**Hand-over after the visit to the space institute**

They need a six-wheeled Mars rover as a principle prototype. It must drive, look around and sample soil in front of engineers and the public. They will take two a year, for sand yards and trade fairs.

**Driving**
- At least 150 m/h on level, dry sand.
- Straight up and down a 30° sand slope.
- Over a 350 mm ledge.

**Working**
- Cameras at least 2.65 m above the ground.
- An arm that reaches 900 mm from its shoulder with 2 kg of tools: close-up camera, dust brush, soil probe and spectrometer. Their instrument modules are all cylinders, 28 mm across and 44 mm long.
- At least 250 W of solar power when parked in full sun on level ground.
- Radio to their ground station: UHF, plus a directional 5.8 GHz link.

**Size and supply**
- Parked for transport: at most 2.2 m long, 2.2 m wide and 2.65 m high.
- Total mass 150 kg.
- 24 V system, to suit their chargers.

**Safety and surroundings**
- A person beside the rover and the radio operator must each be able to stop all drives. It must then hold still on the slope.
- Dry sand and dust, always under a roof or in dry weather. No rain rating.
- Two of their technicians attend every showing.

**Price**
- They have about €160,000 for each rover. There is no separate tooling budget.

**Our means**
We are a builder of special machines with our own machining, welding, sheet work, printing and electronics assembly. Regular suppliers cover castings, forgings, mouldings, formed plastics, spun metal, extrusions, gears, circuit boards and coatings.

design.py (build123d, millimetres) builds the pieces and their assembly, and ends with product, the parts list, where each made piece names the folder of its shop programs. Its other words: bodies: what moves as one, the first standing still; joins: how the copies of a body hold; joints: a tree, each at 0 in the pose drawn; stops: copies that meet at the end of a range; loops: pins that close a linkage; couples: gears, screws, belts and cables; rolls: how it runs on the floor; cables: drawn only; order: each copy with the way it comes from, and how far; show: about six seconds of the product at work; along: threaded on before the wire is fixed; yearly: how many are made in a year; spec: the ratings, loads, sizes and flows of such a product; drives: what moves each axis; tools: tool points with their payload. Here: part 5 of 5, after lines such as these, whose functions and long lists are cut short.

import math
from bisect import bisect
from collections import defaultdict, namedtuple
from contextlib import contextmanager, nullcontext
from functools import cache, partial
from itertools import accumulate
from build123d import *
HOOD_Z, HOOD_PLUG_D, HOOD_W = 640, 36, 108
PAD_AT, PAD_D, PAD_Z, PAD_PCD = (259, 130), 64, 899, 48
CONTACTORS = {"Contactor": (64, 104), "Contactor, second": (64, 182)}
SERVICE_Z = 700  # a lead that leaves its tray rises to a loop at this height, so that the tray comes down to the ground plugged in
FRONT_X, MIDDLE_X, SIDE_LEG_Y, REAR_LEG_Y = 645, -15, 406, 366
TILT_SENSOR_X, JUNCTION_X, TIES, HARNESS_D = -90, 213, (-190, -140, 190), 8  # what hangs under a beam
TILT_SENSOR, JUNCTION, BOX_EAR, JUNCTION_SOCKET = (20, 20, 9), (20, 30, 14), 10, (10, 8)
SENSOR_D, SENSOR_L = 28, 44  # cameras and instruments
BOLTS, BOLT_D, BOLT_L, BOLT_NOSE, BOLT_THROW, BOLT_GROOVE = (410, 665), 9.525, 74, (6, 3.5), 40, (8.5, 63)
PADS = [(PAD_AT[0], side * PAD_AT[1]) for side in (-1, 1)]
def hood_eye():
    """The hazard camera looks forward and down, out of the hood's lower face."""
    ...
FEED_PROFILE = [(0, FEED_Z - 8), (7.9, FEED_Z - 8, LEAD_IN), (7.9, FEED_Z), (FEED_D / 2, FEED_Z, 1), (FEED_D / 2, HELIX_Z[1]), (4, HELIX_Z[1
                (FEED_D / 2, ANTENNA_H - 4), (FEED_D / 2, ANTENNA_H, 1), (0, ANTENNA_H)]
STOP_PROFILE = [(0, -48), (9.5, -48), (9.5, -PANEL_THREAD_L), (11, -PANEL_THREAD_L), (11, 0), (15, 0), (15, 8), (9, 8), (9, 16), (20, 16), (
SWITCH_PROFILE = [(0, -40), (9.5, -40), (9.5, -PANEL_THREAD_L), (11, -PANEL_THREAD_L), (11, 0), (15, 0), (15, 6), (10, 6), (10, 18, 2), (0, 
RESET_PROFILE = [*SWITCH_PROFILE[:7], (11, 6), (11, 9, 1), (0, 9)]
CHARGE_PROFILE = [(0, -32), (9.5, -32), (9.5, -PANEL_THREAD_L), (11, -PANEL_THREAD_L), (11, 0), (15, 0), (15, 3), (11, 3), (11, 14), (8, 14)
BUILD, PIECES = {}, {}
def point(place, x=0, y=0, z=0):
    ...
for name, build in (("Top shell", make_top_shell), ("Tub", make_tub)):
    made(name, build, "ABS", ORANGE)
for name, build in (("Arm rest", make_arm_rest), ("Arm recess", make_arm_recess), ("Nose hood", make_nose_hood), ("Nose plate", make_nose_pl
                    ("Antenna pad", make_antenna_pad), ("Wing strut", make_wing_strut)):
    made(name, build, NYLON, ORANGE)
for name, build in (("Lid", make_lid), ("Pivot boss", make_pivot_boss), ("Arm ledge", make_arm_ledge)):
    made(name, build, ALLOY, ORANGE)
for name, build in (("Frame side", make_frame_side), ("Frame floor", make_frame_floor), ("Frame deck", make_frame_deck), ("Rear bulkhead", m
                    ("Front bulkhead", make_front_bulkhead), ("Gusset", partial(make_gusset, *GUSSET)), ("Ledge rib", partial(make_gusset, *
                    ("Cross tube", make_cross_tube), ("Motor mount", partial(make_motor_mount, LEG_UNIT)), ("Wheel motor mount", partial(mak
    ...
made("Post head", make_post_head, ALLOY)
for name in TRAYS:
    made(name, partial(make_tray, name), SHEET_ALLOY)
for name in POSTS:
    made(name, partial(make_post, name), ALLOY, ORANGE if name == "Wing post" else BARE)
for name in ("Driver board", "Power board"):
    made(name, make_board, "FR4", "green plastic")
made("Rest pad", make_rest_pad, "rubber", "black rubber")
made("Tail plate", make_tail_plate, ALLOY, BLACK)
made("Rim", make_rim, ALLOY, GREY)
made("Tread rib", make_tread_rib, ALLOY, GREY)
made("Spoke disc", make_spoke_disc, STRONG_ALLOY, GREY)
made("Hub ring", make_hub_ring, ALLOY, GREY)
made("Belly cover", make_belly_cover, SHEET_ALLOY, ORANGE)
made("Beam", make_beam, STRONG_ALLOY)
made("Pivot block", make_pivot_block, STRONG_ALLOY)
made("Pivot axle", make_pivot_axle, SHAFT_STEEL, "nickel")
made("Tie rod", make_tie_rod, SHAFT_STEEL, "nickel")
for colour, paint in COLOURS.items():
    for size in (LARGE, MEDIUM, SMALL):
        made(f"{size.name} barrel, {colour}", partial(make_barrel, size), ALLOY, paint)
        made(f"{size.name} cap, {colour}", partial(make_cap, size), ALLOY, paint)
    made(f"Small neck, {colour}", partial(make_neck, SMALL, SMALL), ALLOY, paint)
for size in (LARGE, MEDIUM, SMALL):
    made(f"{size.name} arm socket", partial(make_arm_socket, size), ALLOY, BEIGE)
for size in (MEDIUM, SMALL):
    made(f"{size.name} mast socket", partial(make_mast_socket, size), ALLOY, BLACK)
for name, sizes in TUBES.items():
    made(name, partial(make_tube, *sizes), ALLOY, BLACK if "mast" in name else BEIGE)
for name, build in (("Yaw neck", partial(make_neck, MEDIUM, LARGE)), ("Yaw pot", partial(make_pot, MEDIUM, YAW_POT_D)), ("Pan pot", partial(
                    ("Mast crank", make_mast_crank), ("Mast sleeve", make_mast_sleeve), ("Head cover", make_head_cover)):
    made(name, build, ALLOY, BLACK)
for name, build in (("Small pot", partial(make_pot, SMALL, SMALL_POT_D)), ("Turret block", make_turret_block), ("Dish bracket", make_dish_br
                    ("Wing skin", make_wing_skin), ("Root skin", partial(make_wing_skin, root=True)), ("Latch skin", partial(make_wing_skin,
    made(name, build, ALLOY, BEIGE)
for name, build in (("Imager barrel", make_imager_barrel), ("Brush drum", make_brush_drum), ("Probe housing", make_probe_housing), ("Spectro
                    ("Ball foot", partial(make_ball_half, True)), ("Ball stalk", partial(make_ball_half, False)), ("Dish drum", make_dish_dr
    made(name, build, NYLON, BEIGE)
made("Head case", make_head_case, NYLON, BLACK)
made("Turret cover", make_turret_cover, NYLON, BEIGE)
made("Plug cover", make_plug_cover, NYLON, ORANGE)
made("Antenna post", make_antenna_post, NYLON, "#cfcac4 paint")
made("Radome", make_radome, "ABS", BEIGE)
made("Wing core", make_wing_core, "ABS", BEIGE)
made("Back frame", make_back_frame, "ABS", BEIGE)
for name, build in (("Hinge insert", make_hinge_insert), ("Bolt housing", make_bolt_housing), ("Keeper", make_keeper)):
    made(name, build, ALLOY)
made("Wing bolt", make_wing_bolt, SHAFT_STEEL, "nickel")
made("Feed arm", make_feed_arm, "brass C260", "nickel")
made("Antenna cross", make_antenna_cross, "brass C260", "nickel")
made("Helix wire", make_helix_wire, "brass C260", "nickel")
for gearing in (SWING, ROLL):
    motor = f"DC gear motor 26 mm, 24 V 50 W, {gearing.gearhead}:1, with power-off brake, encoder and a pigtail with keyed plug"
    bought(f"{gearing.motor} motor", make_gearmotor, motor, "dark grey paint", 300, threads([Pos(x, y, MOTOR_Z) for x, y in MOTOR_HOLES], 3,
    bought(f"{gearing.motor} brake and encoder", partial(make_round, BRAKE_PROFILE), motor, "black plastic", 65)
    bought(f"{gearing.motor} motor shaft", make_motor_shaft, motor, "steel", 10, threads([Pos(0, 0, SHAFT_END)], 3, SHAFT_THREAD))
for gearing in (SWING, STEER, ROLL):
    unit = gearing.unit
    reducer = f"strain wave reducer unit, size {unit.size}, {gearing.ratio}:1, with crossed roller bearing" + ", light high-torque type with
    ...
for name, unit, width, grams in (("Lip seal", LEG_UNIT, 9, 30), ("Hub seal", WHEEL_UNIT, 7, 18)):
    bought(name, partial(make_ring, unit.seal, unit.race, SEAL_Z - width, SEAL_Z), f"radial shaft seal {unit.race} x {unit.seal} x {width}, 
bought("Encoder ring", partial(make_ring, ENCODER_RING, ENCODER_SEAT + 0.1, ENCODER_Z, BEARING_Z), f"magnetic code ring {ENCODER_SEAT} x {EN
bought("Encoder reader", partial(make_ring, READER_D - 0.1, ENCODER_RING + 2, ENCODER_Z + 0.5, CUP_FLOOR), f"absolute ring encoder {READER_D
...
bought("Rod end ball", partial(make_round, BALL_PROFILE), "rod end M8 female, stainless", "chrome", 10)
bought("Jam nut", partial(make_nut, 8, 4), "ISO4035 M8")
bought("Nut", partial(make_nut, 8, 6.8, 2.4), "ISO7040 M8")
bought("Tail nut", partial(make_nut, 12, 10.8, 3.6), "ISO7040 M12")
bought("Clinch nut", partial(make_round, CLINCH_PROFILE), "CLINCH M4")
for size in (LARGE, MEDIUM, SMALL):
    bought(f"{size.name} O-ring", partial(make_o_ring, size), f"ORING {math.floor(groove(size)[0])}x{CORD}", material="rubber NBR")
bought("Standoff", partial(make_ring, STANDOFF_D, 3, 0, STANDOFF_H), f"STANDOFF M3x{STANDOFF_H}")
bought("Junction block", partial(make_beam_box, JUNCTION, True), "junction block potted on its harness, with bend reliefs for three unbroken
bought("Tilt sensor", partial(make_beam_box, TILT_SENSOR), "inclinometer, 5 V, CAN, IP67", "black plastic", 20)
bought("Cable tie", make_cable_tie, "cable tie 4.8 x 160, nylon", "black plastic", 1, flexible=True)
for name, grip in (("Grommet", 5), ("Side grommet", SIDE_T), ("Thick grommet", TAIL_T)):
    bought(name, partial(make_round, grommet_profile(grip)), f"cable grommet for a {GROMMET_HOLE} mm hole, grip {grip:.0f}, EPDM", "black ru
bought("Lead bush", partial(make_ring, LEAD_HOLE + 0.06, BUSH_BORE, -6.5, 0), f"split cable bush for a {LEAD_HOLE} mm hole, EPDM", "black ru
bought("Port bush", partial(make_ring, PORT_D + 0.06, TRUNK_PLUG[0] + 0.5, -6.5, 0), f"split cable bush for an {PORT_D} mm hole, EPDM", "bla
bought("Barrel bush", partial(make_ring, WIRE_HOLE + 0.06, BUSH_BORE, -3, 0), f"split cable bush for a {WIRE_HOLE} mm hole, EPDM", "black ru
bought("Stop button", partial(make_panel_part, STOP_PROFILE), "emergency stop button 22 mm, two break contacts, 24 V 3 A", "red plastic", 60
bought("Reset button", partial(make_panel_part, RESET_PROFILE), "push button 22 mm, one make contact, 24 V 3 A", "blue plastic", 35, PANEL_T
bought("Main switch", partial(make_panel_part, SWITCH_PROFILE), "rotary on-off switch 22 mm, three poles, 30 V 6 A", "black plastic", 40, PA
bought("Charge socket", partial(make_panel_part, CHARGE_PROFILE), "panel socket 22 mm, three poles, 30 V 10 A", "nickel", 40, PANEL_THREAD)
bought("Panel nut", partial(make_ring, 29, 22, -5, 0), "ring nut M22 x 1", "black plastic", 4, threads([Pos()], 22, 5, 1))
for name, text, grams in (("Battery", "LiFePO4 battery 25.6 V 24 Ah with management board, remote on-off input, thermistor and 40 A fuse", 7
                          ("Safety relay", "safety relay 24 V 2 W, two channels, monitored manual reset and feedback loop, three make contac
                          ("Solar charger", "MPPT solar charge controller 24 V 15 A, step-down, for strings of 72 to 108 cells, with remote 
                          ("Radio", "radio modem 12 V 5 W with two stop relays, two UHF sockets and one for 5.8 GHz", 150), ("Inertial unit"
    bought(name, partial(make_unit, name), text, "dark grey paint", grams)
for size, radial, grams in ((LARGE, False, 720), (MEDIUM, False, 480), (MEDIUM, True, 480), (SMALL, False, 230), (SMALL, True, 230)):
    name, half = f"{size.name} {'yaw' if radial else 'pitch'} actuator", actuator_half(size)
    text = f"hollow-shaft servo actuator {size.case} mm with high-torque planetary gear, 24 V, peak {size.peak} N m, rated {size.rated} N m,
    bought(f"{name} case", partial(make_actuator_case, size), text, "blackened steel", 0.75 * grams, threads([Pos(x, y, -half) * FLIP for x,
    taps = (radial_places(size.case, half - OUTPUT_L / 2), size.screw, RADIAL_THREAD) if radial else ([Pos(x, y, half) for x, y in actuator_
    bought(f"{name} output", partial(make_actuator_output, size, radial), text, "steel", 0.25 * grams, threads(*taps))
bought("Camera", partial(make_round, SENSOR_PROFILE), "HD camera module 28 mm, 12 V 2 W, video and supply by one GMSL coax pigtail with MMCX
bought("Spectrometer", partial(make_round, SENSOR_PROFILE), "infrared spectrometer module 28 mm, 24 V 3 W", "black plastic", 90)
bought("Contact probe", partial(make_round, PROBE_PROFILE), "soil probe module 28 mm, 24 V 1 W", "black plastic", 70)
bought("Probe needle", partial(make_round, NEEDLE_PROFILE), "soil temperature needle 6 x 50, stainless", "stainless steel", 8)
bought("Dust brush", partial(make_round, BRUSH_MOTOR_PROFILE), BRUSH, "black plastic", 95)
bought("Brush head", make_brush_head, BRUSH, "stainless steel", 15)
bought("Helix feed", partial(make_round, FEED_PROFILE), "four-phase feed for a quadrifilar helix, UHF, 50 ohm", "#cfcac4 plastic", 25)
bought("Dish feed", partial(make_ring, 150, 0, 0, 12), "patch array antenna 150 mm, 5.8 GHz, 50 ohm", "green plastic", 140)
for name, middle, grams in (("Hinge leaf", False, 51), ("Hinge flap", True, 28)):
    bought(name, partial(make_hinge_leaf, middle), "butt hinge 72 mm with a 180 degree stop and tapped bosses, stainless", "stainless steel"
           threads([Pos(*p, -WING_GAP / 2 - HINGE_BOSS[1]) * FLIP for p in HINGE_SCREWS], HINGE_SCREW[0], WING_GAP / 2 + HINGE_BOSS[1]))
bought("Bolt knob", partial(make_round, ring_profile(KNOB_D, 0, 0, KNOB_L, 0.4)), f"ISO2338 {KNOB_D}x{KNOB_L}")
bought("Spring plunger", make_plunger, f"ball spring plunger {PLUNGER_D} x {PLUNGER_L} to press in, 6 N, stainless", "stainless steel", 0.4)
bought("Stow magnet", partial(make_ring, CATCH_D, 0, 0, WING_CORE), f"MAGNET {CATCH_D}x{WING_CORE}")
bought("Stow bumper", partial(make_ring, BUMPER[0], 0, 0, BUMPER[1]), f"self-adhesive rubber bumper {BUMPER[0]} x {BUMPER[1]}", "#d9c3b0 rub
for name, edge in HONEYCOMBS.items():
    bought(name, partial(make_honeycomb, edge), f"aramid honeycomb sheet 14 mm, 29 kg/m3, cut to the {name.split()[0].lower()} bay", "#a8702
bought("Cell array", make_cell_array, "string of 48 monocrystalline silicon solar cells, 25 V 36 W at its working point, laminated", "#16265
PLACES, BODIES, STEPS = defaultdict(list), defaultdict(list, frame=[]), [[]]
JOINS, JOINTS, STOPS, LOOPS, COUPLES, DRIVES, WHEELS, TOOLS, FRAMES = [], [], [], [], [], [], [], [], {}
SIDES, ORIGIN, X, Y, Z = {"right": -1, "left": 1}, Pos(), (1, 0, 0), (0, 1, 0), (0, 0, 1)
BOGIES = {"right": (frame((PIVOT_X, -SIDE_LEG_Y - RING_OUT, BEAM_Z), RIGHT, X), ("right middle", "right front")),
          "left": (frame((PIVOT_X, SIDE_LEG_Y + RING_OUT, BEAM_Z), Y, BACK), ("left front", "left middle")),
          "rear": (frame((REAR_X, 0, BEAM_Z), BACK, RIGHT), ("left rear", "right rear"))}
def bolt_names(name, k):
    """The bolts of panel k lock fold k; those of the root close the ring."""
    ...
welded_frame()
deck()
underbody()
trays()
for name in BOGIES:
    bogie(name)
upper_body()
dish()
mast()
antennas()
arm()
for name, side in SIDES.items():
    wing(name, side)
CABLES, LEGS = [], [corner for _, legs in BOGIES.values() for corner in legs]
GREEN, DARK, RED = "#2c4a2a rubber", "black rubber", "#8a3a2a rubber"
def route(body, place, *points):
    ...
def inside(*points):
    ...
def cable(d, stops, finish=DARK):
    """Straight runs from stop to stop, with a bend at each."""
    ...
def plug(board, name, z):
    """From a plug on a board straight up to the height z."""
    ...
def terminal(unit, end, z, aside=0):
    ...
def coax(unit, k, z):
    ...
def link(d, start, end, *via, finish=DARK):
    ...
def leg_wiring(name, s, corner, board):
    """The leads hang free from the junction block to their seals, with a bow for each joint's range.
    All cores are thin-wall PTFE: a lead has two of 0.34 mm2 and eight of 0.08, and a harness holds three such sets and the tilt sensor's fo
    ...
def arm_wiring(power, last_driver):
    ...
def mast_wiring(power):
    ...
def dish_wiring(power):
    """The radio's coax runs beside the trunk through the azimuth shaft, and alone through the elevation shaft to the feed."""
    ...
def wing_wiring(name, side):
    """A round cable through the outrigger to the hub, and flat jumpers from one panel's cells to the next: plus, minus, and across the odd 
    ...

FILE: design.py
def wiring():
    (power,), drivers = FRAMES["Power tray"], FRAMES["Drive tray"]
    link(9, terminal("Battery", 1, 560), plug(power, "battery", 560), finish=RED)
    first, second = CONTACTORS
    link(6, terminal(first, -1, 440, 3.5), terminal(second, -1, 440, -3.5), finish=RED)
    for k, (name, aside) in enumerate(zip(CONTACTORS, (-3.5, 3.5))):
        link(6, terminal(name, -1, 490, aside), plug(power * Pos(0, aside), "contactor", 490), finish=RED)
        link(3, terminal(name, 1, 465, 3), plug(power, f"coil {k + 1}", 465))
        link(3, terminal(name, 1, 505 + 6 * k, -3), terminal("Safety relay", 1, 505 + 6 * k, 4 * k - 4.5))
    link(4, terminal("Safety relay", 1, 480, 4), plug(power, "safety", 480))
    link(3, terminal("Safety relay", -1, SERVICE_Z - 35, -5), terminal("Radio", 1, SERVICE_Z - 35))
    link(3, terminal("Safety relay", -1, SERVICE_Z - 40, -2), terminal("Computer", -1, SERVICE_Z - 40, 4))
    poles = plug(power, "switch", SERVICE_Z), terminal("Battery", -1, SERVICE_Z), terminal("Solar charger", 1, SERVICE_Z, 4)
    for name, profile, ends in (("Stop button", STOP_PROFILE, [terminal("Safety relay", -1, SERVICE_Z, 1.5)]), ("Reset button", RESET_PROFILE, [terminal("Safety relay", -1, SERVICE_Z, 5)]),
                                ("Main switch", SWITCH_PROFILE, poles), ("Charge socket", CHARGE_PROFILE, [plug(power, "socket", SERVICE_Z)])):
        for x, end in zip((0, -5, 5), ends):
            link(4, route("frame", FRAMES[name], (x, 0, profile[0][1]), (x, 0, -110), (x, 130, -200)), end)
    for unit, end, spot in (("Solar charger", 1, "charger"), ("Converter", -1, "converter")):
        link(6 if spot == "charger" else 4, terminal(unit, end, SERVICE_Z), plug(power, spot, SERVICE_Z))
    for k, unit in enumerate(("Converter", "Radio", "Inertial unit")):
        link(3, terminal(unit, 1, 425 + 6 * k, -4), terminal("Computer", 1, 425 + 6 * k, 4 * k - 4))
    for k, (board, (name, s, corner)) in enumerate(zip((drivers[n] for n in (0, 1, 5, 3, 4, 2)), ((name, s, corner) for name, (_, legs) in BOGIES.items() for s, corner in zip((-1, 1), legs)))):
        link(4, plug(power, f"drive {k + 1}", SERVICE_Z - 5 * k), plug(board, "supply", SERVICE_Z - 5 * k), finish=RED)
        link(3, plug(drivers[k - 1], "bus out", 385) if k else terminal("Computer", -1, 420), plug(drivers[k], "bus in", 385 if k else 420))
        leg_wiring(name, s, corner, board)
    for name, (pivot, _) in BOGIES.items():
        cable(2.5, route(f"{name} beam", pivot, (TILT_SENSOR_X, -17, -TILT_SENSOR[1] / 2), (TILT_SENSOR_X, -17, -24), (-JUNCTION_X, -18, -36), (-JUNCTION_X, -18, -JUNCTION[1] / 2 - JUNCTION_SOCKET[1])))
    for k, (x, y) in enumerate(PADS):
        link(2, coax("Radio", k, SERVICE_Z), inside((x, y, PAD_Z + FEED_PROFILE[0][1]), (x, y, 580)), (x - 100, y, 580))
    link(3, coax("Computer", 4, SERVICE_Z), route("frame", hood_eye(), (0, 0, -SENSOR_L), (0, 0, -SENSOR_L - 6)) + inside((690, 0, HOOD_Z)), (100, 0, 570), (360, 0, 570))
    arm_wiring(power, drivers[-1])
    mast_wiring(power)
    dish_wiring(power)
    for name, side in SIDES.items():
        wing_wiring(name, side)


wiring()

TURN_ON_THE_SPOT = {f"{corner} steering": round(math.degrees(math.atan((MIDDLE_X - x) / y))) for corner in LEGS if "middle" not in corner for x, y, _ in [point(FRAMES[corner][1])]}


def shot(k):
    return {bolt: BOLT_THROW for name in SIDES for bolt in bolt_names(name, k)}


def spreading():
    for k, pair in zip((2, 1, 3, 4, 5), ("front", "middle", "rear", "none", "none")):
        yield {"move": {**{f"{name} fold {k}": 180 for name in SIDES}, **{f"{corner} swing": -25 if corner.endswith(pair) else 0 for corner in LEGS}}, "seconds": 0.5}
        if k % 2 == 0:
            yield {"move": shot(k), "seconds": 0.15}

SHOW = [{"move": {"roll": 400, "mast pitch": 90, "mast elbow": -90, "shoulder": 70, "elbow": 50}, "seconds": 1.8},
        *spreading(),
        {"move": {**shot(0), **TURN_ON_THE_SPOT, "mast yaw": 30, "head pan": -90, "dish azimuth": 60, "dish elevation": 30, "arm yaw": 20, "turret": 90}, "seconds": 1.2},
        {"move": {**dict.fromkeys(TURN_ON_THE_SPOT, 0), "head pan": -30, "head tilt": 50, "shoulder": 104, "elbow": 104, "wrist": 62, "brush": 1440}, "seconds": 1.5}]


def copies(name):
    piece = BUILD[name]()
    return [place * piece for place in PLACES[name]]


if __name__ == "__main__":
    assembly = Compound(children=[
        *copies("Top shell"),  # Top shell
        *copies("Tub"),  # Tub
        *copies("Arm rest"),  # Arm rest
        *copies("Arm recess"),  # Arm recess
        *copies("Nose hood"),  # Nose hood
        *copies("Nose plate"),  # Nose plate
        *copies("Mast collar"),  # Mast collar
        *copies("Antenna pad"),  # Antenna pad
        *copies("Wing strut"),  # Wing strut
        *copies("Lid"),  # Lid
        *copies("Pivot boss"),  # Pivot boss
        *copies("Arm ledge"),  # Arm ledge
        *copies("Frame side"),  # Frame side
        *copies("Frame floor"),  # Frame floor
        *copies("Frame deck"),  # Frame deck
        *copies("Rear bulkhead"),  # Rear bulkhead
        *copies("Middle bulkhead"),  # Middle bulkhead
        *copies("Front bulkhead"),  # Front bulkhead
        *copies("Gusset"),  # Gusset
        *copies("Ledge rib"),  # Ledge rib
        *copies("Wing rib"),  # Wing rib
        *copies("Cross tube"),  # Cross tube
        *copies("Motor mount"),  # Motor mount
        *copies("Wheel motor mount"),  # Wheel motor mount
        *copies("Leg cup"),  # Leg cup
        *copies("Leg tube"),  # Leg tube
        *copies("Axle tube"),  # Axle tube
        *copies("Cup cover"),  # Cup cover
        *copies("Lead cover"),  # Lead cover
        *copies("Hub"),  # Hub
        *copies("Hub cap"),  # Hub cap
        *copies("Side hanger"),  # Side hanger
        *copies("Rear hanger"),  # Rear hanger
        *copies("Pivot cover"),  # Pivot cover
        *copies("Pivot stub"),  # Pivot stub
        *copies("Yaw spacer"),  # Yaw spacer
        *copies("Post head"),  # Post head
        *copies("Power tray"),  # Power tray
        *copies("Drive tray"),  # Drive tray
        *copies("Wing post"),  # Wing post
        *copies("Dish post"),  # Dish post
        *copies("Lid post"),  # Lid post
        *copies("Tail spacer"),  # Tail spacer
        *copies("Tub post"),  # Tub post
        *copies("Front deck post"),  # Front deck post
        *copies("Rear deck post"),  # Rear deck post
        *copies("Driver board"),  # Driver board
        *copies("Power board"),  # Power board
        *copies("Rest pad"),  # Rest pad
        *copies("Tail plate"),  # Tail plate
        *copies("Rim"),  # Rim
        *copies("Tread rib"),  # Tread rib
        *copies("Spoke disc"),  # Spoke disc
        *copies("Hub ring"),  # Hub ring
        *copies("Belly cover"),  # Belly cover
        *copies("Beam"),  # Beam
        *copies("Pivot block"),  # Pivot block
        *copies("Pivot axle"),  # Pivot axle
        *copies("Tie rod"),  # Tie rod
        *copies("Large barrel, beige"),  # Large barrel, beige
        *copies("Large cap, beige"),  # Large cap, beige
        *copies("Medium barrel, beige"),  # Medium barrel, beige
        *copies("Medium cap, beige"),  # Medium cap, beige
        *copies("Small barrel, beige"),  # Small barrel, beige
        *copies("Small cap, beige"),  # Small cap, beige
        *copies("Small neck, beige"),  # Small neck, beige
        *copies("Large barrel, black"),  # Large barrel, black
        *copies("Large cap, black"),  # Large cap, black
        *copies("Medium barrel, black"),  # Medium barrel, black
        *copies("Medium cap, black"),  # Medium cap, black
        *copies("Small barrel, black"),  # Small barrel, black
        *copies("Small cap, black"),  # Small cap, black
        *copies("Small neck, black"),  # Small neck, black
        *copies("Large arm socket"),  # Large arm socket
        *copies("Medium arm socket"),  # Medium arm socket
        *copies("Small arm socket"),  # Small arm socket
        *copies("Medium mast socket"),  # Medium mast socket
        *copies("Small mast socket"),  # Small mast socket
        *copies("Upper arm tube"),  # Upper arm tube
        *copies("Forearm tube"),  # Forearm tube
        *copies("Lower mast tube"),  # Lower mast tube
        *copies("Middle mast tube"),  # Middle mast tube
        *copies("Upper mast tube"),  # Upper mast tube
        *copies("Yaw neck"),  # Yaw neck
        *copies("Yaw pot"),  # Yaw pot
        *copies("Pan pot"),  # Pan pot
        *copies("Mast crank"),  # Mast crank
        *copies("Mast sleeve"),  # Mast sleeve
        *copies("Head cover"),  # Head cover
        *copies("Small pot"),  # Small pot
        *copies("Turret block"),  # Turret block
        *copies("Dish bracket"),  # Dish bracket
        *copies("Outrigger"),  # Outrigger
        *copies("Wing skin"),  # Wing skin
        *copies("Root skin"),  # Root skin
        *copies("Latch skin"),  # Latch skin
        *copies("Imager barrel"),  # Imager barrel
        *copies("Brush drum"),  # Brush drum
        *copies("Probe housing"),  # Probe housing
        *copies("Spectrometer head"),  # Spectrometer head
        *copies("Hub bowl"),  # Hub bowl
        *copies("Ball foot"),  # Ball foot
        *copies("Ball stalk"),  # Ball stalk
        *copies("Dish drum"),  # Dish drum
        *copies("Head case"),  # Head case
        *copies("Turret cover"),  # Turret cover
        *copies("Plug cover"),  # Plug cover
        *copies("Antenna post"),  # Antenna post
        *copies("Radome"),  # Radome
        *copies("Wing core"),  # Wing core
        *copies("Back frame"),  # Back frame
        *copies("Hinge insert"),  # Hinge insert
        *copies("Bolt housing"),  # Bolt housing
        *copies("Keeper"),  # Keeper
        *copies("Wing bolt"),  # Wing bolt
        *copies("Feed arm"),  # Feed arm
        *copies("Antenna cross"),  # Antenna cross
        *copies("Helix wire"),  # Helix wire
        *copies("Swing motor"),  # Swing motor
        *copies("Swing brake and encoder"),  # Swing brake and encoder
        *copies("Swing motor shaft"),  # Swing motor shaft
        *copies("Drive motor"),  # Drive motor
        *copies("Drive brake and encoder"),  # Drive brake and encoder
        *copies("Drive motor shaft"),  # Drive motor shaft
        *copies("Swing circular spline"),  # Swing circular spline
        *copies("Swing outer race"),  # Swing outer race
        *copies("Swing flexspline"),  # Swing flexspline
        *copies("Swing output flange"),  # Swing output flange
        *copies("Swing wave generator"),  # Swing wave generator
        *copies("Steering circular spline"),  # Steering circular spline
        *copies("Steering outer race"),  # Steering outer race
        *copies("Steering flexspline"),  # Steering flexspline
        *copies("Steering output flange"),  # Steering output flange
        *copies("Steering wave generator"),  # Steering wave generator
        *copies("Drive circular spline"),  # Drive circular spline
        *copies("Drive outer race"),  # Drive outer race
        *copies("Drive flexspline"),  # Drive flexspline
        *copies("Drive output flange"),  # Drive output flange
        *copies("Drive wave generator"),  # Drive wave generator
        *copies("Lip seal"),  # Lip seal
        *copies("Hub seal"),  # Hub seal
        *copies("Encoder ring"),  # Encoder ring
        *copies("Encoder reader"),  # Encoder reader
        *copies("Blanking plug"),  # Blanking plug
        *copies("Lead plug"),  # Lead plug
        *copies("Swing plug"),  # Swing plug
        *copies("Trunk plug"),  # Trunk plug
        *copies("Coax plug"),  # Coax plug
        *copies("Lead seal"),  # Lead seal
        *copies("Blind seal"),  # Blind seal
        *copies("Seam strip"),  # Seam strip
        *copies("Pivot bush"),  # Pivot bush
        *copies("Link pin"),  # Link pin
        *copies("Pin clip"),  # Pin clip
        *copies("Dowel"),  # Dowel
        *copies("Link bush"),  # Link bush
        *copies("Hanger shoulder screw"),  # Hanger shoulder screw
        *copies("Block shoulder screw"),  # Block shoulder screw
        *copies("Rod nut"),  # Rod nut
        *copies("Yaw bearing inner ring"),  # Yaw bearing inner ring
        *copies("Yaw bearing outer ring"),  # Yaw bearing outer ring
        *copies("Rod end"),  # Rod end
        *copies("Rod end ball"),  # Rod end ball
        *copies("Jam nut"),  # Jam nut
        *copies("Nut"),  # Nut
        *copies("Tail nut"),  # Tail nut
        *copies("Clinch nut"),  # Clinch nut
        *copies("Large O-ring"),  # Large O-ring
        *copies("Medium O-ring"),  # Medium O-ring
        *copies("Small O-ring"),  # Small O-ring
        *copies("Standoff"),  # Standoff
        *copies("Junction block"),  # Junction block
        *copies("Tilt sensor"),  # Tilt sensor
        *copies("Cable tie"),  # Cable tie
        *copies("Grommet"),  # Grommet
        *copies("Side grommet"),  # Side grommet
        *copies("Thick grommet"),  # Thick grommet
        *copies("Lead bush"),  # Lead bush
        *copies("Port bush"),  # Port bush
        *copies("Barrel bush"),  # Barrel bush
        *copies("Stop button"),  # Stop button
        *copies("Reset button"),  # Reset button
        *copies("Main switch"),  # Main switch
        *copies("Charge socket"),  # Charge socket
        *copies("Panel nut"),  # Panel nut
        *copies("Battery"),  # Battery
        *copies("Contactor"),  # Contactor
        *copies("Safety relay"),  # Safety relay
        *copies("Solar charger"),  # Solar charger
        *copies("Computer"),  # Computer
        *copies("Radio"),  # Radio
        *copies("Inertial unit"),  # Inertial unit
        *copies("Converter"),  # Converter
        *copies("Large pitch actuator case"),  # Large pitch actuator case
        *copies("Large pitch actuator output"),  # Large pitch actuator output
        *copies("Medium pitch actuator case"),  # Medium pitch actuator case
        *copies("Medium pitch actuator output"),  # Medium pitch actuator output
        *copies("Medium yaw actuator case"),  # Medium yaw actuator case
        *copies("Medium yaw actuator output"),  # Medium yaw actuator output
        *copies("Small pitch actuator case"),  # Small pitch actuator case
        *copies("Small pitch actuator output"),  # Small pitch actuator output
        *copies("Small yaw actuator case"),  # Small yaw actuator case
        *copies("Small yaw actuator output"),  # Small yaw actuator output
        *copies("Camera"),  # Camera
        *copies("Spectrometer"),  # Spectrometer
        *copies("Contact probe"),  # Contact probe
        *copies("Probe needle"),  # Probe needle
        *copies("Dust brush"),  # Dust brush
        *copies("Brush head"),  # Brush head
        *copies("Helix feed"),  # Helix feed
        *copies("Dish feed"),  # Dish feed
        *copies("Hinge leaf"),  # Hinge leaf
        *copies("Hinge flap"),  # Hinge flap
        *copies("Bolt knob"),  # Bolt knob
        *copies("Spring plunger"),  # Spring plunger
        *copies("Stow magnet"),  # Stow magnet
        *copies("Stow bumper"),  # Stow bumper
        *copies("Front honeycomb"),  # Front honeycomb
        *copies("Rear honeycomb"),  # Rear honeycomb
        *copies("Cell array"),  # Cell array
        *copies("Cap screw M8x20"),  # Cap screw M8x20
        *copies("Cap screw M5x16"),  # Cap screw M5x16
        *copies("Cap screw M4x20"),  # Cap screw M4x20
        *copies("Cap screw M5x12"),  # Cap screw M5x12
        *copies("Button screw M5x12"),  # Button screw M5x12
        *copies("Cap screw M8x30"),  # Cap screw M8x30
        *copies("Cap screw M8x65"),  # Cap screw M8x65
        *copies("Cap screw M12x55"),  # Cap screw M12x55
        *copies("Cap screw M12x65"),  # Cap screw M12x65
        *copies("Cap screw M8x80"),  # Cap screw M8x80
        *copies("Button screw M3x6"),  # Button screw M3x6
        *copies("Cap screw M4x8"),  # Cap screw M4x8
        *copies("Button screw M5x16"),  # Button screw M5x16
        *copies("Cap screw M3x8"),  # Cap screw M3x8
        *copies("Countersunk screw M3x12"),  # Countersunk screw M3x12
        *copies("Cap screw M3x10"),  # Cap screw M3x10
        *copies("Cap screw M5x25"),  # Cap screw M5x25
        *copies("Cap screw M8x16"),  # Cap screw M8x16
        *copies("Countersunk screw M3x8"),  # Countersunk screw M3x8
        *copies("Button screw M4x12"),  # Button screw M4x12
        *copies("Button screw M4x8"),  # Button screw M4x8
        *copies("Button screw M5x60"),  # Button screw M5x60
        *copies("Button screw M8x20"),  # Button screw M8x20
        *copies("Countersunk screw M5x20"),  # Countersunk screw M5x20
        *copies("Cap screw M8x25"),  # Cap screw M8x25
        *copies("Cap screw M3x25"),  # Cap screw M3x25
        *copies("Button screw M8x25"),  # Button screw M8x25
        *copies("Button screw M3x10"),  # Button screw M3x10
        *copies("Cap screw M3x12"),  # Cap screw M3x12
        *copies("Button screw M4x10"),  # Button screw M4x10
        *copies("Cap screw M5x14"),  # Cap screw M5x14
        *copies("Cap screw M4x12"),  # Cap screw M4x12
        *copies("Tapping screw 2.9x9.5"),  # Tapping screw 2.9x9.5
        *copies("Tapping screw 2.9x13"),  # Tapping screw 2.9x13
        *copies("Cap screw M5x10"),  # Cap screw M5x10
        *copies("Tapping screw 2.9x22"),  # Tapping screw 2.9x22
        *copies("Cap screw M4x25"),  # Cap screw M4x25
        *copies("Cap screw M3x20"),  # Cap screw M3x20
        *copies("Tapping screw 4.8x16"),  # Tapping screw 4.8x16
    ])

product = {
    "name": "Six-wheeled Mars rover, principle prototype",
    "yearly": 2,
    "pieces": PIECES,
    "bodies": dict(BODIES),
    "joins": JOINS,
    "joints": JOINTS,
    "stops": STOPS,
    "loops": LOOPS,
    "couples": COUPLES,
    "drives": DRIVES,
    "tools": TOOLS,
    "rolls": {"along": [1, 0, 0], "wheels": WHEELS},
    # Battery rail, 25.6 V, 40 A fuse in the battery: feeds the power board; the solar charger (15 A at most, by an XT60 plug) and the charge socket feed it.
    # Solar rail, 50 V 4.3 A a wing (43 V at 60 C, 59 V open), for the 28.8 V that the battery needs: panels 1 and 2, 3 and 4, 5 and 6 lie in series, and the pairs in parallel.
    # Switched rail, 5 A: through the main switch's first pole, to the converter and the stop circuit, so that neither sun nor charger keeps the rover on.
    #   Its other two poles turn the battery and the solar charger off.
    # Stop circuit, 3 A: each of the safety relay's two channels runs through one break contact of the stop button and one stop relay of the radio. It comes on again only by the
    #   reset button, in series with both contactors' mirror contacts and the computer's relay output; its signal contact tells the computer of a stop.
    #   One make contact charges the drive rail through 2.5 ohms (11 A at most), and the other two feed the coils, which a transistor connects 0.1 to 0.3 s later.
    # Drive rail, 25.6 V 37 A for the 24 V drives: through both contactors in series; when either opens, all brakes set.
    #   Outlets 1 to 6 (10 A fuses): one driver board a leg, with three brake switches and three DRV8874 bridges, limited to 2.7 A (swing) and 2.9 A. Two run at once at most, 5.8 A.
    #   Each brake (0.1 A) is fed through its own 0.2 A resettable fuse, and the encoders by a regulator that limits itself to 1 A.
    #   A green harness parts in the beam's junction block into one lead each to swing, steering and wheel with motor, brake and encoder, which ends in a 12-way 5 A plug.
    #   The 5 V signals are divided to 3.1 V. Each cup's ring encoder joins the plug of the lead that passes it, and the tilt sensor the block.
    #   Outlet 7 (5 A): the arm's five actuators, each on a branch of the lead through the hollow shafts, on the drivers' CAN bus, with brush, probe and spectrometer.
    #   Outlet 8 (5 A): the mast's five actuators and the dish's two, on the second CAN bus. Arm and mast move only while the legs stand.
    # Logic rail, 12 V 5 A from the converter, stays on at a stop: computer, radio, inertial unit. Each of the five cameras has its own coax to the computer, for video and 12 V,
    #   and each of the three antennas its own to the radio. Each driver board makes its own 5 V and 3.3 V.
    "cables": CABLES,
    "order": STEPS[0],
    "show": SHOW,
    "spec": {"grams": 150000, "volts": 24},
}
